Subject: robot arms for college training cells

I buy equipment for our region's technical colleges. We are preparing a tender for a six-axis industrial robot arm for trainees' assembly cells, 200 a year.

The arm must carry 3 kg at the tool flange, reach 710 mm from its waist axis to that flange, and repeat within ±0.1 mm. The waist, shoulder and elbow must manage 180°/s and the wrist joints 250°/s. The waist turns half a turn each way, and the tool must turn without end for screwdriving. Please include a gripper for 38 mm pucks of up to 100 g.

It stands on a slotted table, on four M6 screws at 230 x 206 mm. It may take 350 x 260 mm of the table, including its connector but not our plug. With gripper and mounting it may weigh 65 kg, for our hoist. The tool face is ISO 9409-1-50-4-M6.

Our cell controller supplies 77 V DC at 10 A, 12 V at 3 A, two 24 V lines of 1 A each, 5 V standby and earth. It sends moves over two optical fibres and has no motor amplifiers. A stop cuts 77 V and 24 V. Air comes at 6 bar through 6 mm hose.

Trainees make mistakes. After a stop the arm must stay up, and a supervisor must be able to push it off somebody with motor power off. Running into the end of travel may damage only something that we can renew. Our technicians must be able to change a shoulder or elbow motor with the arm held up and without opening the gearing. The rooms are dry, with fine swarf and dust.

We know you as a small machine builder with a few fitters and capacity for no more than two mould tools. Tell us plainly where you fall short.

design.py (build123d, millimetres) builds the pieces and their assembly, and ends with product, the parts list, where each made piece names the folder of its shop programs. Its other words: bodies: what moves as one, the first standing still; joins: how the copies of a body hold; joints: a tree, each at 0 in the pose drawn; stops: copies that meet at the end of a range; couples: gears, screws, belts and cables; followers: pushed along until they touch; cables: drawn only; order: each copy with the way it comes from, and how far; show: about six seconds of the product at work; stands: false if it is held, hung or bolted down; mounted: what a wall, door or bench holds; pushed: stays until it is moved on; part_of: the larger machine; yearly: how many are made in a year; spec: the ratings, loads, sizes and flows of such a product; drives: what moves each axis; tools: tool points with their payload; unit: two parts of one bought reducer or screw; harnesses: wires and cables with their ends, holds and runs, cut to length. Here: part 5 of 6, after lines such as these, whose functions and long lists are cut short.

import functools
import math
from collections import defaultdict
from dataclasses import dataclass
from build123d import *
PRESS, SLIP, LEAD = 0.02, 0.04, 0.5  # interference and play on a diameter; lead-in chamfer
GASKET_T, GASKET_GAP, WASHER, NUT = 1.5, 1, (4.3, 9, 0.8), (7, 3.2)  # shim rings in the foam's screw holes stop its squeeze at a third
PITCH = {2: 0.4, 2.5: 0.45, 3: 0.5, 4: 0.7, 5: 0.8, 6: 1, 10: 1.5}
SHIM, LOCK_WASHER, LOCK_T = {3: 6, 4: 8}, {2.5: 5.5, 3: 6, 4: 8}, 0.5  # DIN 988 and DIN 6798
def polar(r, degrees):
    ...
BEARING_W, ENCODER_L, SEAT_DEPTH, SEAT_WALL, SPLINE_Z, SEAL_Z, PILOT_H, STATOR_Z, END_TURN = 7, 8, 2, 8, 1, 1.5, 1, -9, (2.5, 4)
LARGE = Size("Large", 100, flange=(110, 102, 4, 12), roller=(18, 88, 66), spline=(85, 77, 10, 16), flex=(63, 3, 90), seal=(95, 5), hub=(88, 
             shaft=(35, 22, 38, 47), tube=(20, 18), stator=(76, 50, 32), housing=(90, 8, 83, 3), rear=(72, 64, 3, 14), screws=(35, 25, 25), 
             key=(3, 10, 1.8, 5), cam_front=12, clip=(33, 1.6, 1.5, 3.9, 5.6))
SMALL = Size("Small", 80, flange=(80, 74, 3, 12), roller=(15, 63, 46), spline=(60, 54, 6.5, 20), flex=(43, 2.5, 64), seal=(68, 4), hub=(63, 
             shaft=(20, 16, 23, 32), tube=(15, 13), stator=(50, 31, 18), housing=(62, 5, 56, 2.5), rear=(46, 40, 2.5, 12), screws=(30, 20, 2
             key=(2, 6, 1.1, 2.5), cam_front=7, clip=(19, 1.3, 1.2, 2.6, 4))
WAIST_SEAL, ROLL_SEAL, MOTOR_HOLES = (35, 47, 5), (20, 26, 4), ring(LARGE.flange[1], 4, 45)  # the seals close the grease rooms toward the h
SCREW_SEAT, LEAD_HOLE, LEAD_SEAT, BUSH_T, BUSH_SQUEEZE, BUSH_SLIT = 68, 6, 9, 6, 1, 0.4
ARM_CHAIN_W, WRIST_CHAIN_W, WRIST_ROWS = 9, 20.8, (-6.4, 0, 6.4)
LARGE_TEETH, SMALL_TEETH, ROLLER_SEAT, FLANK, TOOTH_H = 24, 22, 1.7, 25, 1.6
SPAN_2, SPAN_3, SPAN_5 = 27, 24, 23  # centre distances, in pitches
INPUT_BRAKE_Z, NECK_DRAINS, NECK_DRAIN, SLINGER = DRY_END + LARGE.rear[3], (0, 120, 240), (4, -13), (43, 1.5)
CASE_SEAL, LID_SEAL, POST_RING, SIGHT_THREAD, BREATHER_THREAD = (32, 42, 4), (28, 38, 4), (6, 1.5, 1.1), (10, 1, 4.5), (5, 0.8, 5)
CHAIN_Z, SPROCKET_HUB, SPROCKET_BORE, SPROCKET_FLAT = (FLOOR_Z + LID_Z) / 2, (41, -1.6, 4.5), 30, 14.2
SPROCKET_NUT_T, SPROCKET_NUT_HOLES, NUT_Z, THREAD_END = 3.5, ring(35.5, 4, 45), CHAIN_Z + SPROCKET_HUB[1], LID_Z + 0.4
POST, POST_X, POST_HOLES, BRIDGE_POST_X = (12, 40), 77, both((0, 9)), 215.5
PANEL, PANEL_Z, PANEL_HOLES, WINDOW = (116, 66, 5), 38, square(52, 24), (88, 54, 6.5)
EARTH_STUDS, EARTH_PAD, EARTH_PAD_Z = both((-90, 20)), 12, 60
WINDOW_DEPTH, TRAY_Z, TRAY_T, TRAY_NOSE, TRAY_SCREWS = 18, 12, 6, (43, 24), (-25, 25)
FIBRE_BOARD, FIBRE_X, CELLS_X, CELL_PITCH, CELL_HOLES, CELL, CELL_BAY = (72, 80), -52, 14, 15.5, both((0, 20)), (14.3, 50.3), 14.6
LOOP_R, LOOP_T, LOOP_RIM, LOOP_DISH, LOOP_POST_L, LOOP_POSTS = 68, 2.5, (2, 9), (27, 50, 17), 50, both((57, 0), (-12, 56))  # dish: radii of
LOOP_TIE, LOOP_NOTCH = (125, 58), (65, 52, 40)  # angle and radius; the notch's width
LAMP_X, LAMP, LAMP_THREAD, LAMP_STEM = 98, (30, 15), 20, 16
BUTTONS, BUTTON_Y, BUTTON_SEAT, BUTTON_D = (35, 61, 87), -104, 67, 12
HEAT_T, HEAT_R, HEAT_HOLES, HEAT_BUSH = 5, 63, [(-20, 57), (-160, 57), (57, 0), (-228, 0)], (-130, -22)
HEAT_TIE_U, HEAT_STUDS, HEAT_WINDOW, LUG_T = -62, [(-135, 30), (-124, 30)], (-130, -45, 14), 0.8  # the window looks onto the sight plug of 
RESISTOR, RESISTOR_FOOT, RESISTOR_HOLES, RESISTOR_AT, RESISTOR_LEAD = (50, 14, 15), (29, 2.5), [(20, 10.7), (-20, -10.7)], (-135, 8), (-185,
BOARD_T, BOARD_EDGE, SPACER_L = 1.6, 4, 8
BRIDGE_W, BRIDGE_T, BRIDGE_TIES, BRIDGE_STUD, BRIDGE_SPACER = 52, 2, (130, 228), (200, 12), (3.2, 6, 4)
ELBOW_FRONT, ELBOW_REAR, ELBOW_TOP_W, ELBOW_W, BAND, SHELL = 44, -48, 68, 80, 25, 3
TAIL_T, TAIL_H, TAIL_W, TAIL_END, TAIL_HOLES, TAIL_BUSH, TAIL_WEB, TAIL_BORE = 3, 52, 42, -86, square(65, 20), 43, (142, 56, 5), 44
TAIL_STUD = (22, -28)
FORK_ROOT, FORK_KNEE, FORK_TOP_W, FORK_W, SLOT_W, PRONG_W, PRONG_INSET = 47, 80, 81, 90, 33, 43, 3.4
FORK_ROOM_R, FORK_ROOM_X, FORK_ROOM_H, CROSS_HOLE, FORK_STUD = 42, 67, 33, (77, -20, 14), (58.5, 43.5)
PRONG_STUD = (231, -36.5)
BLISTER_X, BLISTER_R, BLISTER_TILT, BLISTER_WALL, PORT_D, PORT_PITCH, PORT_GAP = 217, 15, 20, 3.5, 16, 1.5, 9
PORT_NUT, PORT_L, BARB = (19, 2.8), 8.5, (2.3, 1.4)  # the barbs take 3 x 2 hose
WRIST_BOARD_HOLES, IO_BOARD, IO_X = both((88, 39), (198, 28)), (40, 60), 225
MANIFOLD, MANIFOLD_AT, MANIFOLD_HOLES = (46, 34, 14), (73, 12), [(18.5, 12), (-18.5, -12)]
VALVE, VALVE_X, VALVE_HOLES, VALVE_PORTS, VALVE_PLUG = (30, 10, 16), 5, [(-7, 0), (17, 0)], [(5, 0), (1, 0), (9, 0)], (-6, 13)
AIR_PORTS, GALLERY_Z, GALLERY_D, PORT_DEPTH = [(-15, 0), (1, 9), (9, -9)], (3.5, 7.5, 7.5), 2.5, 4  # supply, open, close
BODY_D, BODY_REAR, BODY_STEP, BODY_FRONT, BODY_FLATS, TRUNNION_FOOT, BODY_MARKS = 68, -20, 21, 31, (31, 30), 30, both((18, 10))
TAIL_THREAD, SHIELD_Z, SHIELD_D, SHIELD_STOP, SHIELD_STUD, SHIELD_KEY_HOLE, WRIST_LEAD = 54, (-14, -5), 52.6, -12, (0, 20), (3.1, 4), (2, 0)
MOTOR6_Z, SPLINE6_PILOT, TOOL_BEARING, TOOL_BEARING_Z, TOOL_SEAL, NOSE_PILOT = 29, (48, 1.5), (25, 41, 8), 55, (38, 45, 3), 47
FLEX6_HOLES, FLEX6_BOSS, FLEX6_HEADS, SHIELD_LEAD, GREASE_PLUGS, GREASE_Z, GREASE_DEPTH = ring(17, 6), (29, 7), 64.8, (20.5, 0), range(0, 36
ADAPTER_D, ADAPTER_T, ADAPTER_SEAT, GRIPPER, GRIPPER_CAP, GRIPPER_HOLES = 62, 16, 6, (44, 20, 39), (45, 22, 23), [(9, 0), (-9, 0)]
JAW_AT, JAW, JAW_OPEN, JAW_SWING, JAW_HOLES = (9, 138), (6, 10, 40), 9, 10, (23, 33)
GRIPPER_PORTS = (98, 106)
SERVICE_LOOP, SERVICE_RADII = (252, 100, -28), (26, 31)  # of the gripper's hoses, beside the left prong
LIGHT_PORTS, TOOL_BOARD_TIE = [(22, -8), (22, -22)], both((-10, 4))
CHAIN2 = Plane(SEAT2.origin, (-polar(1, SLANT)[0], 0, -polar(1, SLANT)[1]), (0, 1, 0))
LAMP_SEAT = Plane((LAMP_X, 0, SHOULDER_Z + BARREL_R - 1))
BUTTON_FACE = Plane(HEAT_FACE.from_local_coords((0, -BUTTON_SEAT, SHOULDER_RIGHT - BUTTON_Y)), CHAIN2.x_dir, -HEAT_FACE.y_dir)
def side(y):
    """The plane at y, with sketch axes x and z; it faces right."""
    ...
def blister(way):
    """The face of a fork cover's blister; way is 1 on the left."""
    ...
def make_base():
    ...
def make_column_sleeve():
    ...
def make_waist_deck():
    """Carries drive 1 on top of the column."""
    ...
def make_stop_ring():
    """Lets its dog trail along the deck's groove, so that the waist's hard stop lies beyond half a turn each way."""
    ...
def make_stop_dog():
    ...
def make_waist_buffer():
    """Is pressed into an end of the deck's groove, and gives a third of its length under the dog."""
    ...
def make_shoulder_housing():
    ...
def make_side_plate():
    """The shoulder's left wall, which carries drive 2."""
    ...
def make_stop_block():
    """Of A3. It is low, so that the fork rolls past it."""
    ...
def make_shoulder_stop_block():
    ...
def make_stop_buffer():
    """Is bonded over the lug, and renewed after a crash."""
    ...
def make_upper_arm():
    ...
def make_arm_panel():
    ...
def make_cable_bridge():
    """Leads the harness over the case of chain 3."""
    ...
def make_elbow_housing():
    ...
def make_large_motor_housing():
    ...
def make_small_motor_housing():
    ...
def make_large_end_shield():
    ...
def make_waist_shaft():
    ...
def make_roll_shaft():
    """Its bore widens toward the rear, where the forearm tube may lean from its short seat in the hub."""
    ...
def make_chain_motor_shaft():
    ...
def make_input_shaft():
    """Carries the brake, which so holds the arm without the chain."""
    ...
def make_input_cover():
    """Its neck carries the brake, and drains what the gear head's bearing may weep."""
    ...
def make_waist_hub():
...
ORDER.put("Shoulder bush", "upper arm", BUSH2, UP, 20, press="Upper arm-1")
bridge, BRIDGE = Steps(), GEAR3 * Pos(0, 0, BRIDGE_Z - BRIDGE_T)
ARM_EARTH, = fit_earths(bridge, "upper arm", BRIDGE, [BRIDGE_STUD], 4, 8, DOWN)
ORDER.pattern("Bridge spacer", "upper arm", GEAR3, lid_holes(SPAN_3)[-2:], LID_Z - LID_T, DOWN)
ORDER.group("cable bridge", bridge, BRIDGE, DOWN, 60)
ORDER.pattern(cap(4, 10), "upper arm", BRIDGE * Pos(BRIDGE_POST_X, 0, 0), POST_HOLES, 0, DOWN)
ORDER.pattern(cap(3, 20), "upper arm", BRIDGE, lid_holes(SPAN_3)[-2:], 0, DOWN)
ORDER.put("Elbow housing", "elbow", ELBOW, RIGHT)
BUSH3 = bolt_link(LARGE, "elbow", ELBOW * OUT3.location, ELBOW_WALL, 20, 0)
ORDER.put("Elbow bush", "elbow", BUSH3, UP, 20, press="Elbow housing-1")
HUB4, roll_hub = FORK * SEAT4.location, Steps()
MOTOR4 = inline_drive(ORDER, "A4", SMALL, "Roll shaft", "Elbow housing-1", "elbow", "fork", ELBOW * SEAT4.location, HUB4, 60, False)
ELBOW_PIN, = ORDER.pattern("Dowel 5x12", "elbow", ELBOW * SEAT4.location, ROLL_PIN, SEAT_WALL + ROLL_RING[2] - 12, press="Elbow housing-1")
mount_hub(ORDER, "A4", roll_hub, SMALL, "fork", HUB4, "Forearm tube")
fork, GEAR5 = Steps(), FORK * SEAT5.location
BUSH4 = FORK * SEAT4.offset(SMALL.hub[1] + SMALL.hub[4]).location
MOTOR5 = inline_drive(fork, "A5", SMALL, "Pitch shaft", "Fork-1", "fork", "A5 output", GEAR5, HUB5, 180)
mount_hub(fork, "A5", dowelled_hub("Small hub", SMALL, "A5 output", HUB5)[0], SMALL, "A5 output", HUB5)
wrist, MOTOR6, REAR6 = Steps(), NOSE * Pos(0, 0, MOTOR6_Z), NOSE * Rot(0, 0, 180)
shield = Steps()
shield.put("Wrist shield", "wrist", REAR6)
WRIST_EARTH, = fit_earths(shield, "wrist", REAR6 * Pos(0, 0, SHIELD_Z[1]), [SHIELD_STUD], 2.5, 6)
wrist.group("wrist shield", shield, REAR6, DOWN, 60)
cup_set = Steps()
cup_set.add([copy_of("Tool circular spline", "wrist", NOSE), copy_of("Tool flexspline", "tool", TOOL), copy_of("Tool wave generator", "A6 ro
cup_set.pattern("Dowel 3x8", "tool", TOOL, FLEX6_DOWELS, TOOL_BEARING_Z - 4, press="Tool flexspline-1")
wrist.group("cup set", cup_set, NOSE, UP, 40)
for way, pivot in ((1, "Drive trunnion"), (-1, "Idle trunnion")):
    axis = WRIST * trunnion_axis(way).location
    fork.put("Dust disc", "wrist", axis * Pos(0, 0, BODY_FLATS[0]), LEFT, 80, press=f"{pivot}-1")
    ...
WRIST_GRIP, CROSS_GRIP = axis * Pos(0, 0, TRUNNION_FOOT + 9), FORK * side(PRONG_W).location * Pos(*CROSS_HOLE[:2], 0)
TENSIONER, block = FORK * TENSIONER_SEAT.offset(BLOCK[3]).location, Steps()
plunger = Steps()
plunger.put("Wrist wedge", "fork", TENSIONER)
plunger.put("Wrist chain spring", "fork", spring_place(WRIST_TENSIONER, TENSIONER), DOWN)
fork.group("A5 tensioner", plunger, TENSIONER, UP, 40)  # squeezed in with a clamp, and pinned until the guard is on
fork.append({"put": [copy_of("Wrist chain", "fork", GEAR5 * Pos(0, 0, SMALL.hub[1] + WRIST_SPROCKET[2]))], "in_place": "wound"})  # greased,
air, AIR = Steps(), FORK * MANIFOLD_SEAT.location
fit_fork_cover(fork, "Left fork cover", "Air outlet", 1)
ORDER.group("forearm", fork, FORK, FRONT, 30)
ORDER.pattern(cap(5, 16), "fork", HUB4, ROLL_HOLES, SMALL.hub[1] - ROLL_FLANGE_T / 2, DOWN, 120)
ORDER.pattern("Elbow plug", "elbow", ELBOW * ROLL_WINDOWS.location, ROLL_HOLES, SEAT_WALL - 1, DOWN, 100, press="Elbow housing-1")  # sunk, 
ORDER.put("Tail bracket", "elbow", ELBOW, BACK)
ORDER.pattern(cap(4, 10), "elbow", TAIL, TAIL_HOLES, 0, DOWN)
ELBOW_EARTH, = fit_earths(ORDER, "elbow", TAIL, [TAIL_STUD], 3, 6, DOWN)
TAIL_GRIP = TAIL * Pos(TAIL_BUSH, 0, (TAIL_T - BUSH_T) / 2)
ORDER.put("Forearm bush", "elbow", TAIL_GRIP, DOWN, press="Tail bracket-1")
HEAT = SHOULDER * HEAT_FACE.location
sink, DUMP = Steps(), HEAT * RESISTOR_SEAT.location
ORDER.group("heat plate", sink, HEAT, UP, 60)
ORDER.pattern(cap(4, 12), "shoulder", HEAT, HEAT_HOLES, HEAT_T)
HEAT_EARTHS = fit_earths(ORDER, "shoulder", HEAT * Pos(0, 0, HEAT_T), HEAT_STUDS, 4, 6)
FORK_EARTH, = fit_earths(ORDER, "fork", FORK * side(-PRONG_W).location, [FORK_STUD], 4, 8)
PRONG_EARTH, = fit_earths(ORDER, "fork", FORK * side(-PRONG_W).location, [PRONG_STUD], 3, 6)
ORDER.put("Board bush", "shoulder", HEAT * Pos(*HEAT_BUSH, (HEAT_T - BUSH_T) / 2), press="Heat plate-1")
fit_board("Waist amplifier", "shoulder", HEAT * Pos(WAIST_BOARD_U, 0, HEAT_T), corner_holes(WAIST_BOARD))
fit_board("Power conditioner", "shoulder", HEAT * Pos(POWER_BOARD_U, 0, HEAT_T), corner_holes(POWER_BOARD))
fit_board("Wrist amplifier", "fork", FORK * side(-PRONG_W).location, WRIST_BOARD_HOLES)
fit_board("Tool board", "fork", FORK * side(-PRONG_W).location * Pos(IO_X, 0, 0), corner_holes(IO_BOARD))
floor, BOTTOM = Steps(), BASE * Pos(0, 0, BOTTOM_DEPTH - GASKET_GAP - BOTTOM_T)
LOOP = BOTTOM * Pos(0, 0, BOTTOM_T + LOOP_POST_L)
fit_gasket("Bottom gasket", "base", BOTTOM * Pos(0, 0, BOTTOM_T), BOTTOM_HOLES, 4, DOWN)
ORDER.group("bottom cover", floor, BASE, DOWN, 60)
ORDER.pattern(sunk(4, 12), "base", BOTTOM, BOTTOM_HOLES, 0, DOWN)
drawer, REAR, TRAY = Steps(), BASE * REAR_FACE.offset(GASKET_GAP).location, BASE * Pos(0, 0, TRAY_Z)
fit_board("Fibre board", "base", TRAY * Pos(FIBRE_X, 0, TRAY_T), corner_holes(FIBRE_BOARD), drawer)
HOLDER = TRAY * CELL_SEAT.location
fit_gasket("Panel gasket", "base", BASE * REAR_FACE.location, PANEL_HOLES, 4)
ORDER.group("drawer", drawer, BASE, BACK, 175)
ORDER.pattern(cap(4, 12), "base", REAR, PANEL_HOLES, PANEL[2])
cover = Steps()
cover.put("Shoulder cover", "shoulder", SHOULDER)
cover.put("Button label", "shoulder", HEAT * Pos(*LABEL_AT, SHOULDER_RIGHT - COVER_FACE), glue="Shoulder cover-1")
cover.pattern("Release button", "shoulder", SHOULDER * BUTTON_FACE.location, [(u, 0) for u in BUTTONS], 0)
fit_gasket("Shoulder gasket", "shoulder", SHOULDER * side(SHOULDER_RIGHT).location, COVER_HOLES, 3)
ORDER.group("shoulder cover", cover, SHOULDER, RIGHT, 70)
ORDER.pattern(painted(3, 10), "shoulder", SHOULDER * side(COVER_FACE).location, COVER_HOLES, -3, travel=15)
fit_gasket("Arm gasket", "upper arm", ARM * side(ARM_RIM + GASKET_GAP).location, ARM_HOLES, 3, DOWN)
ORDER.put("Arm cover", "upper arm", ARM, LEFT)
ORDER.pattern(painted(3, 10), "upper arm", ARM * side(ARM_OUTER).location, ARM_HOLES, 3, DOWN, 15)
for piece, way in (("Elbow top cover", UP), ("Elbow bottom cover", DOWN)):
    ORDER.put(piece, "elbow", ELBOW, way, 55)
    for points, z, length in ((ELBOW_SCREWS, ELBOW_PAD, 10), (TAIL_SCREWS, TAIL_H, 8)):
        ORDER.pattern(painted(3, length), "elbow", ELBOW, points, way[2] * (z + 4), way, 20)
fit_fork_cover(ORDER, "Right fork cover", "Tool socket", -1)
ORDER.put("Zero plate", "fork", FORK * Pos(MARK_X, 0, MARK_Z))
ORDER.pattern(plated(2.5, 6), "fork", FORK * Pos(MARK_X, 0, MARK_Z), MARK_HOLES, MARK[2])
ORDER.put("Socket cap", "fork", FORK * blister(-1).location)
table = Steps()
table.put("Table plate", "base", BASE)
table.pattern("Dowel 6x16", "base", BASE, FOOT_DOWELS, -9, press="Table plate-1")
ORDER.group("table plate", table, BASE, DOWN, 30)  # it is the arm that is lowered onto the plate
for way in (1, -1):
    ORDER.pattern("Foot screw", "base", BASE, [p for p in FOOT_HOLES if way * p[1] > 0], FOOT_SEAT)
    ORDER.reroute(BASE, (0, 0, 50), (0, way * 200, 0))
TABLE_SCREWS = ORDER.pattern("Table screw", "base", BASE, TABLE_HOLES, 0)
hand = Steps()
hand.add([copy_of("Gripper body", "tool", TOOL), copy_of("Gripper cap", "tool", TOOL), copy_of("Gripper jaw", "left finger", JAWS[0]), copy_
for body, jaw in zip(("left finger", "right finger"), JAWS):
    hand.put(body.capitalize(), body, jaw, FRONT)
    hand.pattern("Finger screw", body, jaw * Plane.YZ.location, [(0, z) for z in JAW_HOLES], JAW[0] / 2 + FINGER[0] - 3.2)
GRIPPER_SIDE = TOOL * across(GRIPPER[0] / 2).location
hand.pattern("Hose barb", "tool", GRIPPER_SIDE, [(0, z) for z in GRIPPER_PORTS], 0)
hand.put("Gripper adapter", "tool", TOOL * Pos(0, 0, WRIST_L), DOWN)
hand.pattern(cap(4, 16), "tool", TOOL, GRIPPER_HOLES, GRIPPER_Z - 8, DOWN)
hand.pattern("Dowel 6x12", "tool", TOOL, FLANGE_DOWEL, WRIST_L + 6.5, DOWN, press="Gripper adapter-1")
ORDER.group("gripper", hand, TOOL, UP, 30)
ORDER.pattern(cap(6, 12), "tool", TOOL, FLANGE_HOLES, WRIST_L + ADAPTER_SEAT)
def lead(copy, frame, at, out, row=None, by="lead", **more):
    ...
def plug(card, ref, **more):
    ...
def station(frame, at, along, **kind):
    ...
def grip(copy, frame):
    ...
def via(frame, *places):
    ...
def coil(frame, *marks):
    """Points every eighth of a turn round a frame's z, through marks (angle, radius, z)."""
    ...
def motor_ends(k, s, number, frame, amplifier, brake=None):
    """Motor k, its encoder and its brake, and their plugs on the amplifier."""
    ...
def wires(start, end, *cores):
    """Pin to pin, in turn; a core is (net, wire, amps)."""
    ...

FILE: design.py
def signals(nets, colours, amps=0.05):
    return [(net, f"AWG26 PTFE flex {colour}", amps) for net, colour in zip(nets.split(), colours.split())]


def rails(gauge, amps, nets="+12V GND +24V VBAT"):
    """Logic, their return, brakes and cells."""
    return [(net, f"AWG{gauge} PTFE flex {colour}", load) for net, colour, load in zip(nets.split(), ("yellow", "black", "orange", "violet"), (amps, 2 * amps, amps, 0.05))]


def screened(start, end, name, first, *screen):
    """A twisted pair from pin first on; screen: the pins that take its screen at either end."""
    return {"kind": "2x0.08 screened twisted pair, PTFE robot cable", "d": 2.2, "from": start, "to": end,
            "cores": [[f"{name}_{core}", str(first + k), str(first + k), colour, 0.05] for k, (core, colour) in enumerate((("A", "white"), ("B", "blue")))]
            + [["GND", *map(str, screen), "screen", 0]]}


def bus(start, end):
    return [screened(start, end, "CMD", 1, 5, 5), screened(start, end, "ANS", 3, 5, 5)]


def encoder_pair(k):
    return screened(f"encoder{k}", f"feedback{k}", f"ENC{k}", 4, 6, 2)


def phase_wires(k, start, end):
    wire, amps = ("AWG18 PTFE flex", 6.5) if k <= 3 else ("AWG22 PTFE flex", 1.9)
    return wires(f"{start}{k}", f"{end}{k}", *((f"{p}{k}", f"{wire} {colour}", amps) for p, colour in zip("UVW", ("brown", "black", "grey"))))


def brake_wires(k, start, end, first=1):
    return [[net, f"{start}{k}.{n + 1}", f"{end}{k}.{first + n}", kind, amps] for n, (net, kind, amps) in enumerate(signals(f"+24V BRAKE{k}", "orange pink", 0.25))]


def motor_wires(k, motor="motor", brake="brake"):
    """From axis k's motor, brake and encoder, or from their couplings, to the amplifier."""
    return phase_wires(k, motor, "phases") + brake_wires(k, brake, "feedback", 6) * (k not in (4, 6)) + wires(f"encoder{k}", f"feedback{k}", *signals("+5V GND VBAT", "red black violet"))


def tail(name, start, end, coupling, kind, carrier, built, place, length, cores):
    """A short tail with a coupling, so that a motor or brake and the main harness can each be changed alone. Returns the main harness's end."""
    frame, at, out = place
    halves = [{coupling: lead(carrier, frame, at, [way * v for v in out], FRONT if out[1] else LEFT, kind, mates=f"{other}.{coupling}", after=built)} for way, other in ((-1, "Main"), (1, name))]
    TAILS.append({"name": name, "after": built, "ends": {start: end} | halves[0], "runs": [[start, length, coupling]], "wires": cores})
    return halves[1]


def coupled_motor(k, s, number, amplifier, kind, place, length):
    ends = motor_ends(k, s, number, place[0], amplifier)
    leads = ends.pop(f"motor{k}")
    return ends | tail(f"Tail {k}", f"motor{k}", leads, f"coupling{k}", kind, f"{s.name} end shield-{number}", f"{s.name} encoder-{number}", place, length, phase_wires(k, "motor", "coupling"))


def coupled_brake(k, face, way):
    """face: the brake's seat, with x toward its leads; way is 1 if they go round it anticlockwise."""
    brake, r, z = f"Large brake-{k}", LARGE.rear[0] / 2, -LARGE.rear[3] / 2
    leads, place = lead(brake, face, (r, 0, z), FRONT, LEFT, "solder", after=brake), (face * Rot(0, 0, 55 * way), (r + 9, 0, z), (0, way, 0))
    return tail(f"Brake tail {k}", f"brake{k}", leads, f"release{k}", "Micro-Fit 2x1", brake, brake, place, 40, brake_wires(k, "brake", "release"))


def hose(start, end, d=3):
    return {"kind": f"PU hose {d}x{round(2 * d / 3)}", "d": d, "from": start, "to": end}


def jumper(name, after, start, end, way, **contents):
    return {"name": name, "after": after, "ends": {"a": start, "b": end}, "runs": [["a", *way, "b"]], **contents}


TRUNK = [("+77V", "AWG18 PTFE flex red", 5)] * 2 + [("GND", "AWG18 PTFE flex black", 5)] * 2
INSERT, FIBRE = REAR * Pos(0, 0, PANEL[2] - 14), TRAY * Pos(FIBRE_X, 0, TRAY_T + SPACER_L + BOARD_T)
OUTLET, TOOL_CARD = FORK * blister(1).location, FORK * side(-PRONG_W - SPACER_L - BOARD_T).location * Pos(IO_X, 0, 0)
TAILS, ALONG2, ROLL_AXIS = [], SHOULDER * CHAIN2.location, ELBOW * Plane.YZ.location
BRAKE_FACES = [(frame * Pos(0, 0, z) * Rot(0, 0, turn), way) for frame, z, turn, way in ((MOTOR1, LARGE.shield_end, -20, 1), (ALONG2, INPUT_BRAKE_Z, -125, 1), (GEAR3, INPUT_BRAKE_Z, 110, -1))]
MOTOR_COUPLINGS = (MOTOR1, (50, 24, -42), LEFT), *((motor, (51, 0, -58), DOWN) for motor in (MOTOR2, MOTOR3))
MAIN_HARNESS = {
    "name": "Main", "after": "@bottom cover",  # threaded joint by joint as the arm grows, and finished at this step
    "ends": {
        "source": plug("Fibre board", "J2"), "link": plug("Fibre board", "J3"), "logic": plug("Fibre board", "J6"), "inlet": lead("Air inlet-1", INLET, (0, 0, -29), DOWN, by="fitting", after="Air inlet-1"),
        "supply": plug("Power conditioner", "J1"), "feed": plug("Power conditioner", "J2"), "light": plug("Power conditioner", "J4"),
        "lamp": lead("Lamp-1", SHOULDER * LAMP_SEAT.location, (0, 0, -LAMP_STEM), DOWN, FRONT, "spade 2.8", pitch=7, after="Lamp-1"),
        "link_in": plug("Waist amplifier", "J3"), "link_out": plug("Waist amplifier", "J4"), "wrist_feed": plug("Wrist amplifier", "J1"), "wrist_link": plug("Wrist amplifier", "J3"),
        "logic_in": plug("Waist amplifier", "J5"), "logic_out": plug("Waist amplifier", "J6"), "wrist_logic": plug("Wrist amplifier", "J2"),
        "earth1": lead(BASE_EARTHS[0], BASE, (*EARTH_STUDS[0], EARTH_PAD_Z), FRONT, DOWN, "ring M4", after=BASE_EARTHS[0]),
        "earth4": lead(FORK_EARTH, FORK, (FORK_STUD[0], -PRONG_W, FORK_STUD[1]), DOWN, RIGHT, "ring M4"),
        **{f"earth{k}": lead(stud, HEAT, (*at, HEAT_T), RIGHT, UP, "ring M4") for k, stud, at in zip((2, 3), HEAT_EARTHS, HEAT_STUDS)},
        "earth5": lead(ARM_EARTH, BRIDGE, (*BRIDGE_STUD, 0), BACK, DOWN, "ring M4"), "earth6": lead(ELBOW_EARTH, ELBOW, (ELBOW_REAR - TAIL_T, *TAIL_STUD), LEFT, BACK, "ring M3"),
        "manifold": lead("Hose barb-1", AIR, (*AIR_PORTS[0], MANIFOLD[2] + 6), UP, by="fitting", after="@manifold"), "coils": plug("Tool board", "J3"),
        "valve": lead("Valve-1", AIR, (VALVE_PLUG[0], -VALVE[1] / 2, MANIFOLD[2] + VALVE_PLUG[1]), RIGHT, FRONT, "JST GH 3", after="@manifold"),
        **{name: end for k, place in enumerate(MOTOR_COUPLINGS, 1) for name, end in coupled_motor(k, LARGE, k, "Waist amplifier", "MR30", place, 23).items()},
        **{name: end for k, face in enumerate(BRAKE_FACES, 1) for name, end in coupled_brake(k, *face).items()},
        **coupled_motor(4, SMALL, 1, "Wrist amplifier", "Micro-Fit 2x2", (MOTOR4, (36, -22, -30), RIGHT), 22),
    },
    "holds": {
        "base": station(LOOP * Rot(0, 0, LOOP_TIE[0]), (LOOP_TIE[1], 0, LOOP_T + 4.8), LEFT, tie="Loop tray-1"), "waist": grip("Waist bush-1", BUSH1), "boards": grip("Board bush-1", HEAT * Pos(*HEAT_BUSH, (HEAT_T - BUSH_T) / 2)),
        "plate": station(HEAT, (HEAT_TIE_U, 0, -7.5), FRONT, tie="Heat plate-1"), "shoulder": grip("Shoulder bush-1", BUSH2), "elbow": grip("Elbow bush-1", BUSH3),
        **{name: station(BRIDGE, (x, 0, -rise), FRONT, tie="Cable bridge-1") for name, x, rise in zip(("arm_top", "arm_foot"), BRIDGE_TIES, (5, 5.5))},
        "tail": grip("Forearm bush-2", TAIL_GRIP), "fork": grip("Forearm bush-1", BUSH4), "cross": grip("Prong bush-2", CROSS_GRIP),
        "lamp_tape": station(HEAT, (-55, 45, -1), FRONT, by="tape", on="Heat plate-1"),
        **{f"post{k}": station(frame, (POST_X, way * (POST[1] / 2 + 1), -52), FRONT, by="tape", on=f"Tensioner post-{k - 1}") for k, frame, way in ((2, ALONG2, -1), (3, GEAR3, 1))},
        "fork_tape": station(FORK, (FORK_ROOM_X + 1.1, -34, -18), LEFT, by="tape", on="Fork-1"),
        "y1": station(BASE, (10, 60, 73), FRONT), "y2": station(MOTOR2, (54, 0, -84), UP), "y3": station(MOTOR3, (54, 0, -84), UP), "y_room": station(HEAT, (-100, -16, -22), FRONT),
        "y_tray": station(BASE, (-12, 38, 38), FRONT), "y_fork": station(FORK, (78, -54, 11), LEFT), "y_power": station(HEAT, (-146, -20, 42), FRONT), **{f"y_amp{k}": station(HEAT, (44 * k - 150, -22, 46), FRONT) for k in (1, 2, 3)},
    },
    "runs": [
        ["source", 52, "y_tray"], ["link", 40, "y_tray"], ["logic", 42, "y_tray"],
        {"via": ["y_tray", 265, *via(BASE, (16, 34, 18), (44, 31, 11), (55, 12, 14), (52, 12, 36), (46, 32, 38), (36, 46, 42), (20, 56, 56), (2, 59, 65)), "base"], "cover": "ties"},  # with slack for the drawer's whole way
        ["earth1", 140, *via(BASE, (-68, 24, 70), (-38, 50, 82), (-8, 62, 82), (-6, 60, 66)), "base"], ["inlet", 155, *via(BASE, (-51, 14, 98), (-38, 45, 92), (-10, 60, 90), (0, 61, 73)), "base"],
        ["coupling1", 62, *via(BASE, (40, 50, 88)), "y1"], ["encoder1", 88, *via(BASE, (55, 12, 71), (44, 42, 70)), "y1"], ["release1", 42, "y1"],
        *([f"{part}{k}", length, f"y{k}"] for part, length in (("coupling", 16), ("encoder", 39)) for k in (2, 3)),
        ["release2", 58, "post2", 160, *via(ALONG2, (140, -52, -58), (190, -52, -58)), "y2"], ["release3", 48, "post3", 150, *via(GEAR3, (125, 48, -58), (172, 50, -58)), "y3"],
        ["y1", 50, "base", 1140, *coil(LOOP, (165, 60, 7.5), (485, 56, 7.5), (845, 48, 7), (980, 55, 18), (1070, 44, 4), (1100, 28, -8), (1120, 11, -7)), *via(BASE, (0, 0, 80), (0, 0, 190)), "waist"],
        ["waist", 115, *via(HEAT, (-122, -58, -38)), "y_room", 45, "boards"], ["y2", 135, *via(HEAT, (-200, 30, -30), (-165, -18, -28)), "boards"],
        ["lamp", 115, *via(HEAT, (2, 50, -52), (-28, 48, -22)), "lamp_tape", 120, *via(HEAT, (-98, 10, -10), (-118, -16, -14)), "boards"],
        ["y_room", 48, "plate", 450, *coil(HEAT, (215, 48, -8), (300, 40, -9), (450, 36, -12), (560, 28, -20), (620, 16, -25)), *via(HEAT, (0, 0, -48), (0, 0, -165)), "shoulder"],

        ["shoulder", 127, *via(ARM, (0, 170, 0), (0, 197, 12)), "arm_foot"], ["y3", 70, *via(ARM, (28, 205, 70), (4, 207, 57)), "arm_foot"],
        ["earth5", 80, "arm_top"], ["earth6", 76, *via(ELBOW, (-58, 47, -28), (-75, 47, -17), (-69, 43, -2)), "tail"],
        {"via": ["arm_foot", 101, "arm_top"], "cover": "braid"},
        ["arm_top", 590, *via(GEAR3, (90, -22, -99), (40, -37, -99)), *coil(GEAR3, (-90, 37, -99), (-270, 36, -101), (-360, 52, -105), (-450, 27, -108), (-540, 20, -108), (-585, 11, -104)),
         *via(GEAR3, (0, 0, -85), (0, 0, 27)), "elbow", 65, *via(ELBOW, (-16, 44, 0)), "tail"],
        ["coupling4", 47, "tail"], ["encoder4", 60, *via(ELBOW, (-27, 22, 23), (-35, 37, 6)), "tail"],
        ["tail", 840, *coil(ROLL_AXIS, (20, 43, -69), (380, 44, -82), (560, 43, -92), (680, 38, -104), (740, 26, -116), (770, 10, -112)), *via(ELBOW, (-90, 0, 0), (50, 0, 0)), "fork"],
        ["fork", 70, *via(FORK, (80, -18, 4)), "y_fork"],
        ["y_fork", 55, *via(FORK, (94, -81, 17)), "wrist_feed"], ["y_fork", 50, *via(FORK, (90, -72, 22)), "wrist_link"], ["y_fork", 45, *via(FORK, (93, -73, 9)), "wrist_logic"],
        ["y_fork", 55, *via(FORK, (68, -63, 8), (58, -52, 8)), "earth4"],
        ["y_fork", 75, *via(FORK, (95, -74, 2), (116, -76, 3)), "phases4"], ["y_fork", 95, *via(FORK, (95, -79, 3), (130, -75, 2)), "feedback4"],
        ["fork", 56, *via(FORK, (78, 12, -10)), "cross", 95, *via(FORK, (76, 68, -17), (74, 79, 6)), "manifold"], ["cross", 65, *via(FORK, (84, 62, -14), (90, 68, 8)), "valve"],
        ["coils", 195, *via(FORK, (205, -70, -25), (95, -70, -24)), "fork_tape", 75, *via(FORK, (72, 12, -20)), "cross"],
        ["boards", 45, "y_power"], ["y_power", 24, "supply"], ["y_power", 30, "feed"], ["y_power", 40, "light"],
        ["boards", 60, *via(HEAT, (-135, -8, 20)), "earth2"], ["boards", 60, *via(HEAT, (-125, -8, 20)), "earth3"],
        ["boards", 60, *via(HEAT, (-117, -12, 34)), "link_in"], ["boards", 60, *via(HEAT, (-117, -31, 34)), "link_out"],
        ["boards", 72, *via(HEAT, (-119, -4, 38)), "logic_in"], ["boards", 56, *via(HEAT, (-119, -21, 34)), "logic_out"], ["boards", 55, "y_amp1", 46, "y_amp2", 46, "y_amp3"],
        *([f"y_amp{k}", length, f"{socket}{k}"] for k in (1, 2, 3) for socket, length in (("phases", 36), ("feedback", 40))),
    ],
    "wires": [
        *wires("source", "supply", *TRUNK), *wires("feed", "wrist_feed", ("+77V_WRIST>+77V", "AWG18 PTFE flex red", 6.5), ("GND", "AWG18 PTFE flex black", 6.5)),
        *wires("logic", "logic_in", *rails(22, 1.4)), *wires("logic_out", "wrist_logic", *rails(24, 0.7)), *wires("earth1", "earth2", ("PE", "AWG14 PTFE flex green-yellow", 0)),
        *(wire for a, b in ((3, 5), (5, 6), (6, 4)) for wire in wires(f"earth{a}", f"earth{b}", ("PE", "AWG18 PTFE flex green-yellow", 0))),  # looped through lugs for 2.5 mm2
        *wires("light", "lamp", *signals("LAMP GND", "orange black")), *wires("coils", "valve", *signals("+24V OPEN CLOSE", "orange white blue")),
        *(wire for k in (1, 2, 3, 4) for wire in motor_wires(k, "coupling", "release")),
    ],
    "cables": [hose("inlet", "manifold"), *bus("link", "link_in"), *bus("link_out", "wrist_link"), *map(encoder_pair, (1, 2, 3, 4))],
}
HARNESSES = [
    MAIN_HARNESS,
    *TAILS,
    {"name": "Pitch motor", "after": "Wrist amplifier-1", "ends": motor_ends(5, SMALL, 2, MOTOR5, "Wrist amplifier", 1), "holds": {"y": station(FORK, (87, -54, -5), LEFT)},
     "runs": [["motor5", 60, "y"], ["brake5", 37, "y"], ["encoder5", 27, "y"], ["y", 65, *via(FORK, (106, -78, -7)), "phases5"], ["y", 40, *via(FORK, (99, -70, -7)), "feedback5"]],
     "wires": motor_wires(5), "cables": [encoder_pair(5)]},
    {"name": "Tool motor", "after": "Tool board-1",
     "ends": motor_ends(6, SMALL, 3, MOTOR6, "Wrist amplifier") | {"motor6": lead("Small stator-3", REAR6, (SMALL.stator[0] / 2 - END_TURN[0], 0, 3), FRONT, LEFT, "solder", pitch=1.8, after="Small stator-3"),
                                                                   "encoder6": lead("Small encoder-3", REAR6, (*SHIELD_LEAD, SHIELD_Z[0]), UP, LEFT),  # has leads in place of the socket
                                                                   **{name: plug("Wrist amplifier", ref, fitted_in_place=True) for name, ref in (("phases6", "J61"), ("feedback6", "J62"))},
                                                                   "earth7": lead(PRONG_EARTH, FORK, (PRONG_STUD[0], -PRONG_W, PRONG_STUD[1]), BACK, RIGHT, "ring M3"),
                                                                   "earth8": lead(WRIST_EARTH, REAR6, (*SHIELD_STUD, SHIELD_Z[1]), (*polar(1, -30), 0), UP, "ring M2.5", after=WRIST_EARTH)},
     "holds": {"wrist": grip("Prong bush-1", WRIST_GRIP), "prong": station(TOOL_CARD, (TOOL_BOARD_TIE[0][0], 0, 2.2), FRONT, tie="Tool board-1")},
     "runs": [["motor6", 18, "wrist"], {"via": ["encoder6", 33, "wrist"], "cover": "sleeve"}, ["earth8", 39, "wrist"], ["prong", 80, *via(FORK, (200, -62, -5), (200, -63, -26), (206, -53, -36)), "earth7"],
              ["wrist", 150, *via(FORK, (273, -62, -1), (289, -74, 8), (276, -78, 25), (252, -76, 20), (234, -62, 3)), "prong"],
              ["prong", 55, *via(FORK, (188, -72, -5)), "phases6"], ["prong", 50, *via(FORK, (187, -69, 4)), "feedback6"]],
     "wires": motor_wires(6) + wires("earth7", "earth8", ("PE", "AWG22 PTFE flex green-yellow", 0)), "cables": [encoder_pair(6)]},
    jumper("Inlet", "Fibre board-1", lead("Umbilical socket-1", INSERT, (-1, 12, 0), DOWN, BACK, "ferrule", pitch=5), plug("Fibre board", "J1"), [48], wires=wires("a", "b", *TRUNK)),
    jumper("Logic inlet", "Fibre board-1", lead("Umbilical socket-1", INSERT, (-22, 12, 0), DOWN, BACK, "ferrule", pitch=5), plug("Fibre board", "J5"), [48],
           wires=wires("a", "b", *rails(22, 1.4, "+12V_IN GND +24V_IN +5V_CELLS"))),
    jumper("Earth", "@bottom cover", lead("Umbilical socket-1", INSERT, (28, 12, 0), DOWN, by="ferrule"), lead(BASE_EARTHS[1], BASE, (*EARTH_STUDS[1], EARTH_PAD_Z), FRONT, DOWN, "ring M4", after=BASE_EARTHS[1]),
           [255, *via(BASE, (-70, -34, 44), (-30, -44, 38), (4, -46, 24), (18, -46, 38), (-10, -46, 46), (-50, -28, 48), (-72, -20, 51))], wires=wires("a", "b", ("PE", "AWG14 PTFE flex green-yellow", 0))),
    *(jumper(f"Fibre {k}", "Fibre board-1", lead("Umbilical socket-1", INSERT, (-v, -8, 0), DOWN, after="Umbilical socket-1"), lead("Fibre board-1", FIBRE, (u - 9, v, 3), BACK, LEFT, "LC"), [45],
             cables=[{"kind": "fibre", "d": 2.2, "from": "a", "to": "b"}]) for k, (u, v) in enumerate(LIGHT_PORTS, 1)),
    jumper("Cells", "Cell holder-1", lead("Cell holder-1", HOLDER, (1.5 * CELL_PITCH + 1, -20, 12), FRONT, LEFT), plug("Fibre board", "J4"), [55], wires=wires("a", "b", *signals("CELLS GND", "red black"))),
    jumper("Waist feed", "Power conditioner-1", plug("Power conditioner", "J3"), plug("Waist amplifier", "J1"), [70], wires=wires("a", "b", *TRUNK)),
    jumper("Braking resistor", "Power conditioner-1", plug("Power conditioner", "J7", fitted_in_place=True),
           lead("Braking resistor-1", DUMP, (-RESISTOR[0] / 2, 0, RESISTOR[2] / 2), BACK, LEFT, after="Braking resistor-1"),
           [135, *via(HEAT, (-186, 46, 42), (*RESISTOR_LEAD, 20), (*RESISTOR_LEAD, -6), (-184, 30, -14))], wires=wires("a", "b", ("DUMP", "AWG16 PTFE blue", 3), ("+77V", "AWG16 PTFE red", 3))),
    jumper("Release lines", "Power conditioner-1", plug("Power conditioner", "J6"), plug("Waist amplifier", "J2"), [80], wires=wires("a", "b", *signals("BRAKE1 BRAKE2 BRAKE3", "brown red orange", 0.25))),
    {"name": "Buttons", "after": "Shoulder gasket-1", "holds": {"y": station(HEAT, (-112, -46, 36), FRONT)},
     "ends": {"card": plug("Power conditioner", "J5"), **{f"button{k}": lead(f"Release button-{k}", SHOULDER * BUTTON_FACE.location, (u, 0, -16), DOWN, FRONT) for k, u in enumerate(BUTTONS, 1)}},
     "runs": [["card", 65, "y"], ["button1", 90, *via(HEAT, (-55, -38, 38)), "y"], ["button2", 60, *via(HEAT, (-78, -40, 36)), "y"], ["button3", 30, "y"]],
     "wires": [[net, f"button{k}.{pin}", f"card.{2 * k - 2 + pin}", "AWG26 flex black", 0.25] for k in (1, 2, 3) for pin, net in ((1, f"BRAKE{k}"), (2, "GND"))]},
    {"name": "Tool link", "after": "Tool board-1", "ends": {"a": plug("Wrist amplifier", "J4"), "b": plug("Tool board", "J1")}, "runs": [{"via": ["a", 45, "b"], "cover": "twisted"}],
     "wires": wires("a", "b", *signals("+12V GND +24V", "yellow black orange", 0.3), *signals("CMD_A CMD_B ANS_A ANS_B", "white blue grey green"))},
    jumper("Tool socket", "Tool board-1", lead("Tool socket-1", FORK * blister(-1).location, (0, 0, -PORT_L), DOWN, FRONT), plug("Tool board", "J2"), [75, *via(FORK, (192, -80, -10), (205, -77, -18))],
           wires=wires("a", "b", *signals("+24V_TOOL GND IN1 IN2 IN3 IN4 OUT3 OUT4", "white brown green yellow grey pink blue red"))),
    *(jumper(f"Valve hose {k}", "@manifold", lead(f"Hose barb-{k + 1}", AIR, (*AIR_PORTS[k], MANIFOLD[2] + 6), UP, by="fitting"),
             lead("Air outlet-1", OUTLET, (way * PORT_GAP / 2, 0, -PORT_L - 3), DOWN, by="fitting"),
             [length, *via(FORK, (98, 83, 7 + 5 * way), (145, 83, way * 20), (185, 83, way * 8))], cables=[hose("a", "b")]) for k, way, length in ((1, 1, 165), (2, -1, 152))),
]


def service_loop(r):
    """One turn of a hose, from its top round to its top, with the way at each quarter."""
    x, y, z = SERVICE_LOOP
    return [["fork", point(FORK, x + v, y + 2 * k, z + u), toward(FORK, (u / r, 0, -v / r))] for k in range(5) for u, v in [polar(r, 90 * k)]]


# The user's hoses, outside the arm: the supply, and two to the gripper. The bare A6 turns without end; with these hoses on, the program keeps it within half a turn
# each way, for which their service loops pay out 100 mm. The loops hang free, but are drawn as if they went with the fork
DRESS_HOSES = [
    {"d": 6, "finish": "grey plastic", "through": [["base", point(INLET, 0, 0, 18), toward(INLET, UP)], ["base", point(INLET, -12, 0, 110), toward(INLET, (-0.3, 0, 1))]]},
    *({"d": 3, "finish": "#3c8ce0 plastic", "through": [["fork", point(OUTLET, way * PORT_GAP / 2, 0, 8), toward(OUTLET, UP)], *service_loop(r),
                                                        ["tool", point(TOOL, 70, 21, z - 13), toward(TOOL, (-0.2, -0.2, 1))], ["tool", point(GRIPPER_SIDE, 0, z, 6), toward(GRIPPER_SIDE, DOWN)]]}
      for way, z, r in zip((-1, 1), GRIPPER_PORTS, SERVICE_RADII)),
]


# ======== Materials and catalogue parts ========
ORANGE, BLACK, BRIGHT = "#f67828 paint", "#141416 paint", "aluminium"  # RAL 2003, RAL 9005
CAST, BAR, SHEET, STEEL = "aluminium A356", "aluminium 6061-T6", "aluminium 5052-H32", "steel C45"
MADE = [
    (CAST, ORANGE, "Base, Shoulder housing, Side plate, Shoulder cover, Upper arm, Arm cover, Elbow housing, Elbow top cover, Elbow bottom cover, Fork"),
    ("ABS", ORANGE, "Left fork cover, Right fork cover"),
    (BAR, BLACK, "Column sleeve, Wrist body, Wrist cap, Wrist nose, Bearing cap"),
    (BAR, BRIGHT, "Table plate, Large motor housing, Small motor housing, Large end shield, Small end shield, Wrist shield, Input cover, Waist tube, Pivot tube, Forearm tube"),
    (BAR, BRIGHT, "Tensioner post, Bridge post, Tensioner block, Manifold, Gripper adapter, Left finger, Right finger"),
    (BAR, BRIGHT, "Shoulder chain case, Shoulder chain lid, Elbow chain case, Elbow chain lid, Drain ring, Spring seat"),
    (SHEET, BRIGHT, "Heat plate, Cable bridge, Board tray, Chain guard, Button label"),
    (SHEET, ORANGE, "Connector panel, Arm panel"),
    (STEEL, "blackened steel", "Waist deck, Stop dog, Waist hub, Roll hub, Small hub, Arm sprocket, Sprocket nut, Wrist sprocket, Wrist wedge, Drive trunnion, Idle trunnion, Tool flange"),
    (STEEL, ORANGE, "Large hub, Stop block, Shoulder stop block"),
    ("alloy steel 42CrMo4", "steel", "Waist shaft, Roll shaft, Pitch shaft, Chain motor shaft, Input shaft, Tool shaft"),
    ("alloy steel 42CrMo4", "zinc steel", "Roll stop ring"),
    ("steel DC01", "zinc steel", "Bottom cover, Stop ring, Tail bracket"),
    ("stainless steel 304", "stainless steel", "Zero plate"),
    ("spring steel", "steel", "Arm chain spring, Wrist chain spring"),
    ("PA6", "black plastic", "Tensioner blade"),
    ("acetal (POM)", "white plastic", "Loop tray, Arm wedge, Large tube bush, Small tube bush"),
    ("phosphor bronze", "bronze", "Tensioner shoe"),
    ("TPU", "black rubber", "Waist buffer, Stop buffer, Roll buffer"),  # 60 Shore D
    ("foam", "black rubber", "Bottom gasket, Panel gasket, Shoulder gasket, Arm gasket"),  # closed-cell nitrile
    ("rubber NBR", "black rubber", "Waist bush, Shoulder bush, Elbow bush, Board bush, Forearm bush, Prong bush, Lead bush, Slinger, Dust disc, Pitch buffer, Elbow plug"),
    ("FR4", "green plastic", "Fibre board, Power conditioner, Waist amplifier, Wrist amplifier, Tool board"),
]
STANDARDS = {"Cap screw": ("ISO4762", "blackened steel"), "Countersunk screw": ("ISO10642", "zinc steel"), "Set screw": ("ISO4026", "zinc steel"), "Dowel": ("ISO2338", "steel"),
             "Washer": ("ISO7089", "zinc steel"), "Painted screw": ("ISO4762", ORANGE), "Plated screw": ("ISO4762", "zinc steel"), "Painted plug": ("ISO4026", ORANGE)}


def bought(name, finish, grams, threads=(), material="steel"):
    return {"bought": name, "finish": finish, "material": material, "grams": grams, "threads": list(threads)}


def threads(male, d, z0, z1, points=((0, 0),), pitch=None):
    return [{"male": male, "d": d, "pitch": pitch or PITCH[d], "from": [*p, z0], "to": [*p, z1]} for p in points]


def drive_parts(s, size, motor, brake, bearing, grams):
    reducer = f"strain wave reducer size {size}, {s.ratio}:1, hollow hat type, with keyway and crossed roller output bearing"  # bolt circles of the SHG series
    motor = f"frameless brushless servo motor {s.stator[0]} mm, 77 V {motor}"
    brake, encoder = f"spring-applied brake 24 V {brake}, hub bored with a flat", f"hollow absolute encoder {s.rear[0]} mm, 2048 counts, Hall tracks, battery-backed turn counter, 5 V"
    parts = [("roller bearing outer ring", reducer, "steel"), ("roller bearing inner ring", reducer, "steel"), ("circular spline", reducer, "blackened steel"), ("flexspline", reducer, "steel"),
             ("wave generator", reducer, "steel"), ("stator", motor, "copper"), ("rotor", motor, "steel"), ("brake", brake, "zinc steel"), ("brake disc", brake, "steel"),
             ("encoder", encoder, "black plastic"), ("encoder disc", encoder, "steel"), ("bearing outer ring", bearing, "steel"), ("bearing inner ring", bearing, "steel")]
    table = {f"{s.name} {piece}": bought(name, finish, mass) for (piece, name, finish), mass in zip(parts, grams)}
    table[f"{s.name} roller bearing inner ring"]["threads"] = threads(False, s.flange[2], SPLINE_Z, 2 - s.roller[0], s.spline_holes)
    table[f"{s.name} lip seal"] = bought(f"rotary shaft seal {s.spline[0]} x {s.seal[0]} x {s.seal[1]}", "black rubber", 2 * s.seal[1] - 4, material="rubber NBR")
    table[f"{s.name} key"] = bought("parallel key DIN 6885 A, {0} x {0} x {1}".format(*s.key), "steel", grams[-2])
    table[f"{s.name} circlip"] = bought(f"circlip DIN 471 for a {s.shaft[0]} mm shaft", "blackened steel", grams[-1], material="spring steel") | {"flexible": True}
    return table


CUP_SET = "strain wave reducer size 17, 80:1, cup type, with keyway"
TOOL_RING, HAND = "crossed roller bearing CRBH 258, 25 x 41 x 8", "angular air gripper, 16 mm bore, double-acting cylinder"
PIECES = {
    **{name: {"folder": name.lower().replace(" ", "_"), "material": material, "finish": finish} for material, finish, names in MADE for name in names.split(", ") if PLACES[name]},
    **{name: {"bought": name.replace(kind, standard), "finish": finish} for name in list(PLACES) for kind, (standard, finish) in STANDARDS.items() if name.startswith(kind)},
    **drive_parts(LARGE, 25, "550 W, 1.3 N m, 4000 rpm", "6 W, 2 N m", "deep groove ball bearing 61807-2RS/C3, 35 x 47 x 7", (440, 350, 190, 130, 200, 550, 160, 290, 70, 60, 25, 18, 11, 0.7, 4)),
    **drive_parts(SMALL, 17, "150 W, 0.3 N m, 5000 rpm", "4 W, 0.5 N m", "deep groove ball bearing 61804-2RS, 20 x 32 x 7", (205, 160, 68, 58, 85, 120, 35, 100, 25, 30, 10, 12, 6, 0.2, 1.3)),
    "Tool circular spline": bought(CUP_SET, "blackened steel", 70),
    "Tool flexspline": bought(CUP_SET, "steel", 52, threads(False, 4, TOOL_BEARING_Z, TOOL_BEARING_Z - FLEX6_BOSS[1], FLEX6_HOLES)),
    "Tool wave generator": bought(CUP_SET, "steel", 48),
    "Tool bearing outer ring": bought(TOOL_RING, "steel", 30),
    "Tool bearing inner ring": bought(TOOL_RING, "steel", 20),
    **{name: bought("rotary shaft seal {} x {} x {}".format(*size), "black rubber", size[2] - 1, material="rubber NBR")
       for name, size in (("Tool lip seal", TOOL_SEAL), ("Waist shaft seal", WAIST_SEAL), ("Roll shaft seal", ROLL_SEAL))},
    **{name: bought("rotary shaft seal {} x {} x {}, FKM".format(*size), "black rubber", size[2], material="rubber FKM") for name, size in (("Case seal", CASE_SEAL), ("Lid seal", LID_SEAL))},
    "Post O-ring": bought("O-ring {} x {}, NBR".format(*POST_RING), "black rubber", 0.05, material="rubber NBR"),
    **{name: bought(text, "brass", grams, threads(True, d, 0, -length, pitch=pitch), "brass") for name, text, grams, (d, pitch, length) in (
        ("Sight plug", "oil filler and sight plug M10 x 1, with glass and FKM seal", 6, SIGHT_THREAD), ("Breather", "vent plug M5, with oil-repelling membrane and FKM seal", 2, BREATHER_THREAD))},
    "V-ring": bought("narrow V-ring seal for a 172 mm seat, 160 mm free bore", "black rubber", 12, material="rubber NBR"),
    **{f"{name} chain": bought(f"roller chain {kind}, {teeth + 2 * span} links", "blackened steel", round(link * (teeth + 2 * span)))
       for name, kind, link, teeth, span in (("Shoulder", "25H", 1, LARGE_TEETH, SPAN_2), ("Elbow", "25H", 1, LARGE_TEETH, SPAN_3), ("Wrist", "25-3 triplex", 2.7, SMALL_TEETH, SPAN_5))},
    "Table screw": {"bought": "ISO4762 M6x25", "finish": "zinc steel", "hosted": True},
    "Foot screw": {"bought": "ISO4762 M10x35", "finish": "zinc steel"},
    "Finger screw": {"bought": "ISO4762 M3x10", "finish": "zinc steel"},
    "Earth screw": {"bought": "ISO10642 M6x16", "finish": ORANGE},
    "Nut M4": {"bought": "ISO4032 M4", "finish": "zinc steel"},
    "Panel screw": {"bought": "ISO10642 M3x8", "finish": ORANGE},
    **{f"Lock washer M{d}": bought(f"toothed lock washer DIN 6798 A for M{d}", "zinc steel", 0.1) for d in LOCK_WASHER},
    "Bridge spacer": bought("spacer sleeve {} x {} x {}".format(*BRIDGE_SPACER), BRIGHT, 0.2, material="aluminium"),
    **{f"Shim ring M{d}": bought(f"shim ring DIN 988, {d} x {outer} x {GASKET_GAP}", "steel", 0.1 * (d - 1)) for d, outer in SHIM.items()},
    "Braking resistor": bought("wirewound braking resistor 3.3 ohm 50 W, aluminium clad, with thermal fuse and leads", BRIGHT, 35, material="aluminium"),
    "Board spacer": bought("hexagon spacer M3 x 8, male-female", "brass", 2, threads(True, 3, 0, -5) + threads(False, 3, SPACER_L, 2), "brass"),
    "Tray post": bought(f"hexagon spacer M3 x {LOOP_POST_L}, female-female", BRIGHT, 6, threads(False, 3, 0, 10) + threads(False, 3, LOOP_POST_L, LOOP_POST_L - 10), "aluminium"),
    "Cell": {"bought": "CELL AA"},  # rechargeable, 1.2 V
    "Cell holder": bought("clip holder for three AA cells, with spring contacts and leads", "black plastic", 16, material="PP"),
    "Umbilical socket": bought("heavy-duty bulkhead socket, size 10 B, IP65, 16 A contacts and two fibre contacts", "dark grey paint", 190, material="aluminium"),
    "Air inlet": bought("bulkhead push-in fitting M10, 6 mm hose to 3 mm barb", "black plastic", 22, threads(True, 10, 0, -21), "brass"),
    "Hose barb": bought("hose barb M3 for 3 mm tube", "nickel", 0.5, threads(True, 3, 0, -3), "brass"),
    "Air outlet": bought("twin bulkhead barb M16 for 3 mm tube", "black plastic", 6, threads(True, PORT_D, 0, -PORT_L, pitch=PORT_PITCH), "acetal"),
    "Tool socket": bought("M12 panel socket, 8 poles, M16 thread, with leads", "black plastic", 14, threads(True, PORT_D, 0, -PORT_L, pitch=PORT_PITCH) + threads(True, 12, 3, 11, pitch=1), "PA6"),
    "Lock nut": bought("lock nut M16 x 1.5 for panel fittings", "nickel", 3, threads(False, PORT_D, 0, -PORT_NUT[1], pitch=PORT_PITCH), "brass"),
    "Socket cap": bought("M12 screw cap", "light grey plastic", 3, threads(False, 12, 3, 12, pitch=1), "PA6"),
    "Lamp": bought("amber LED beacon 24 V 0.5 W, M20 thread, with 2.8 mm tabs", "#ffc04a plastic", 18, threads(True, LAMP_THREAD, 0, -12, pitch=1.5), "PC"),
    "Release button": bought("sealed push button 24 V 2 A, M12 thread, with leads", "black plastic", 7, threads(True, BUTTON_D, 0, -10, pitch=1), "PA6"),
    "Valve": bought("5/2 double solenoid valve, 10 mm, 24 V 0.5 W, with base seal, exhaust vents and socket", "light grey plastic", 25, material="PBT"),
    "Gripper body": bought(HAND, BRIGHT, 95, threads(False, 4, GRIPPER_Z, GRIPPER_Z + 10, GRIPPER_HOLES)
                           + [{"male": False, "d": 3, "pitch": PITCH[3], "from": [GRIPPER[0] / 2, 0, z], "to": [GRIPPER[0] / 2 - 5, 0, z]} for z in GRIPPER_PORTS], "aluminium"),
    "Gripper cap": bought(HAND, "#1580d8 plastic", 18, material="PA6"),
    "Gripper jaw": bought(HAND, "steel", 18, [{"male": False, "d": 3, "pitch": PITCH[3], "from": [JAW[0] / 2, 0, z], "to": [-JAW[0] / 2, 0, z]} for z in JAW_HOLES]),
}
PIECES["Wrist body"]["threads"] = threads(False, TAIL_THREAD, BODY_REAR, SHIELD_Z[0], pitch=1)
PIECES["Wrist cap"]["threads"] = threads(True, TAIL_THREAD, BODY_REAR, SHIELD_Z[0], pitch=1)

PIECES["Sprocket nut"]["threads"] = threads(False, SPROCKET_BORE, 0, -SPROCKET_NUT_T, pitch=1)
PIECES["Input shaft"]["threads"] = PIECES["Chain motor shaft"]["threads"] = threads(True, SPROCKET_BORE, THREAD_END, NUT_Z + 1.5, pitch=1)


def hinge(name, on, moves, frame, axis=UP, limits=None, pose=0):
    return {"name": name, "type": "hinge", "on": on, "moves": moves, "at": point(frame, 0, 0, 0), "axis": toward(frame, axis), **({"range": [v - pose for v in limits]} if limits else {})}


def drive(joint, s, number, speed, brake, limit=None):
    """A large motor's 1.3 N m, less 0.3 N m for the seals, bearings and chain of an oil bath, give the rated torque at 101:1 and 74 %.
    limit: the torque that the amplifier allows, where a chain behind the reducer bears less than the reducer."""
    rated, peak = (74.5, 157) if s is LARGE else (16.6, 43)
    return {"joint": joint, "by": [f"{s.name} stator-{number}", f"{s.name} rotor-{number}"], "rated": rated, "peak": limit or peak, "speed": speed, "brake": brake}


def reducer(follows, leads, s, number):
    """With the flexspline held and the circular spline as the output, the input makes one turn more than the set's ratio."""
    return {"follows": follows, "drive": leads, "ratio": s.ratio + 1, "between": [f"{s.name} wave generator-{number}", f"{s.name} circular spline-{number}"], "unit": True}


if __name__ == "__main__":
    assembly = Compound(children=[
        *copies("Base", make_base()),  # Base
        *copies("Column sleeve", make_column_sleeve()),  # Column sleeve
        *copies("Air inlet", make_air_inlet()),  # Air inlet
        *copies("Waist deck", make_waist_deck()),  # Waist deck
        *copies("Large motor housing", make_large_motor_housing()),  # Large motor housing
        *copies("Waist shaft", make_waist_shaft()),  # Waist shaft
        *copies("Large bearing outer ring", make_outer_ring(*ball_bearing(LARGE))),  # Large bearing outer ring
        *copies("Large bearing inner ring", make_inner_ring(*ball_bearing(LARGE))),  # Large bearing inner ring
        *copies("Large stator", make_stator(LARGE)),  # Large stator
        *copies("Lead bush", make_lead_bush()),  # Lead bush
        *copies("Large rotor", make_rotor(LARGE)),  # Large rotor
        *copies("Large end shield", make_large_end_shield()),  # Large end shield
        *copies("Large brake", make_brake(LARGE)),  # Large brake
        *copies("Large brake disc", make_brake_disc(LARGE)),  # Large brake disc
        *copies("Large encoder", make_encoder(LARGE)),  # Large encoder
        *copies("Large encoder disc", make_encoder_disc(LARGE)),  # Large encoder disc
        *copies("Large roller bearing outer ring", make_roller_outer(LARGE)),  # Large roller bearing outer ring
        *copies("Large roller bearing inner ring", make_roller_inner(LARGE)),  # Large roller bearing inner ring
        *copies("Large flexspline", make_flexspline(LARGE)),  # Large flexspline
        *copies("Large circular spline", make_circular_spline(LARGE)),  # Large circular spline
        *copies("Large wave generator", make_wave_generator(LARGE, -LARGE.back - 1)),  # Large wave generator
        *copies("Large key", make_key(LARGE)),  # Large key
        *copies("Large circlip", make_circlip(LARGE)),  # Large circlip
        *copies("Large lip seal", make_lip_seal(LARGE.spline[0], *LARGE.seal)),  # Large lip seal
        *copies("Large hub", make_large_hub()),  # Large hub
        *copies("Waist hub", make_waist_hub()),  # Waist hub
        *copies("Waist shaft seal", make_lip_seal(*WAIST_SEAL)),  # Waist shaft seal
        *copies("Waist buffer", make_waist_buffer()),  # Waist buffer
        *copies("Waist tube", make_waist_tube()),  # Waist tube
        *copies("Large tube bush", make_large_tube_bush()),  # Large tube bush
        *copies("V-ring", make_v_ring()),  # V-ring
        *copies("Stop ring", make_stop_ring()),  # Stop ring
        *copies("Stop dog", make_stop_dog()),  # Stop dog
        *copies("Shoulder housing", make_shoulder_housing()),  # Shoulder housing
        *copies("Lamp", make_lamp()),  # Lamp
        *copies("Waist bush", make_waist_bush()),  # Waist bush
        *copies("Side plate", make_side_plate()),  # Side plate
        *copies("Input shaft", make_input_shaft()),  # Input shaft
        *copies("Input cover", make_input_cover()),  # Input cover
        *copies("Pivot tube", make_pivot_tube()),  # Pivot tube
        *copies("Arm sprocket", make_arm_sprocket()),  # Arm sprocket
        *copies("Sprocket nut", make_sprocket_nut()),  # Sprocket nut
        *copies("Chain motor shaft", make_chain_motor_shaft()),  # Chain motor shaft
        *copies("Washer M4", sleeve(*WASHER[:2], 0, WASHER[2])),  # Washer M4
        *copies("Tensioner post", make_tensioner_post()),  # Tensioner post
        *copies("Arm chain spring", make_arm_chain_spring()),  # Arm chain spring
        *copies("Arm wedge", make_arm_wedge()),  # Arm wedge
        *copies("Spring seat", make_spring_seat()),  # Spring seat
        *copies("Tensioner blade", make_tensioner_blade()),  # Tensioner blade
        *copies("Shoulder chain case", make_shoulder_chain_case()),  # Shoulder chain case
        *copies("Shoulder chain lid", make_shoulder_chain_lid()),  # Shoulder chain lid
        *copies("Elbow chain case", make_elbow_chain_case()),  # Elbow chain case
        *copies("Elbow chain lid", make_elbow_chain_lid()),  # Elbow chain lid
        *copies("Bridge post", make_bridge_post()),  # Bridge post
        *copies("Stop buffer", make_stop_buffer()),  # Stop buffer
        *copies("Shoulder stop block", make_shoulder_stop_block()),  # Shoulder stop block
        *copies("Case seal", make_lip_seal(CASE_SEAL[0] - SLIP, *CASE_SEAL[1:])),  # Case seal
        *copies("Lid seal", make_lip_seal(LID_SEAL[0] - SLIP, *LID_SEAL[1:])),  # Lid seal
        *copies("Drain ring", make_drain_ring()),  # Drain ring
        *copies("Slinger", make_slinger()),  # Slinger
        *copies("Post O-ring", make_post_ring()),  # Post O-ring
        *copies("Sight plug", make_oil_fitting(SIGHT_THREAD, 14, 7)),  # Sight plug
        *copies("Breather", make_oil_fitting(BREATHER_THREAD, 8, 3)),  # Breather
        *copies("Shoulder chain", make_chain(LARGE_TEETH, SPAN_2, ARM_CHAIN_W)),  # Shoulder chain
        *copies("Stop block", make_stop_block()),  # Stop block
        *copies("Upper arm", make_upper_arm()),  # Upper arm
        *copies("Elbow chain", make_chain(LARGE_TEETH, SPAN_3, ARM_CHAIN_W)),  # Elbow chain
        *copies("Arm panel", make_arm_panel()),  # Arm panel
        *copies("Shoulder bush", make_shoulder_bush()),  # Shoulder bush
        *copies("Cable bridge", make_cable_bridge()),  # Cable bridge
        *copies("Bridge spacer", sleeve(*BRIDGE_SPACER[:2], 0, BRIDGE_SPACER[2])),  # Bridge spacer
        *copies("Nut M4", make_nut()),  # Nut M4
        *copies("Elbow housing", make_elbow_housing()),  # Elbow housing
        *copies("Elbow bush", make_elbow_bush()),  # Elbow bush
        *copies("Elbow plug", make_elbow_plug()),  # Elbow plug
        *copies("Small motor housing", make_small_motor_housing()),  # Small motor housing
        *copies("Roll shaft", make_roll_shaft()),  # Roll shaft
        *copies("Small bearing outer ring", make_outer_ring(*ball_bearing(SMALL))),  # Small bearing outer ring
        *copies("Small bearing inner ring", make_inner_ring(*ball_bearing(SMALL))),  # Small bearing inner ring
        *copies("Small stator", make_stator(SMALL)),  # Small stator
        *copies("Small rotor", make_rotor(SMALL)),  # Small rotor
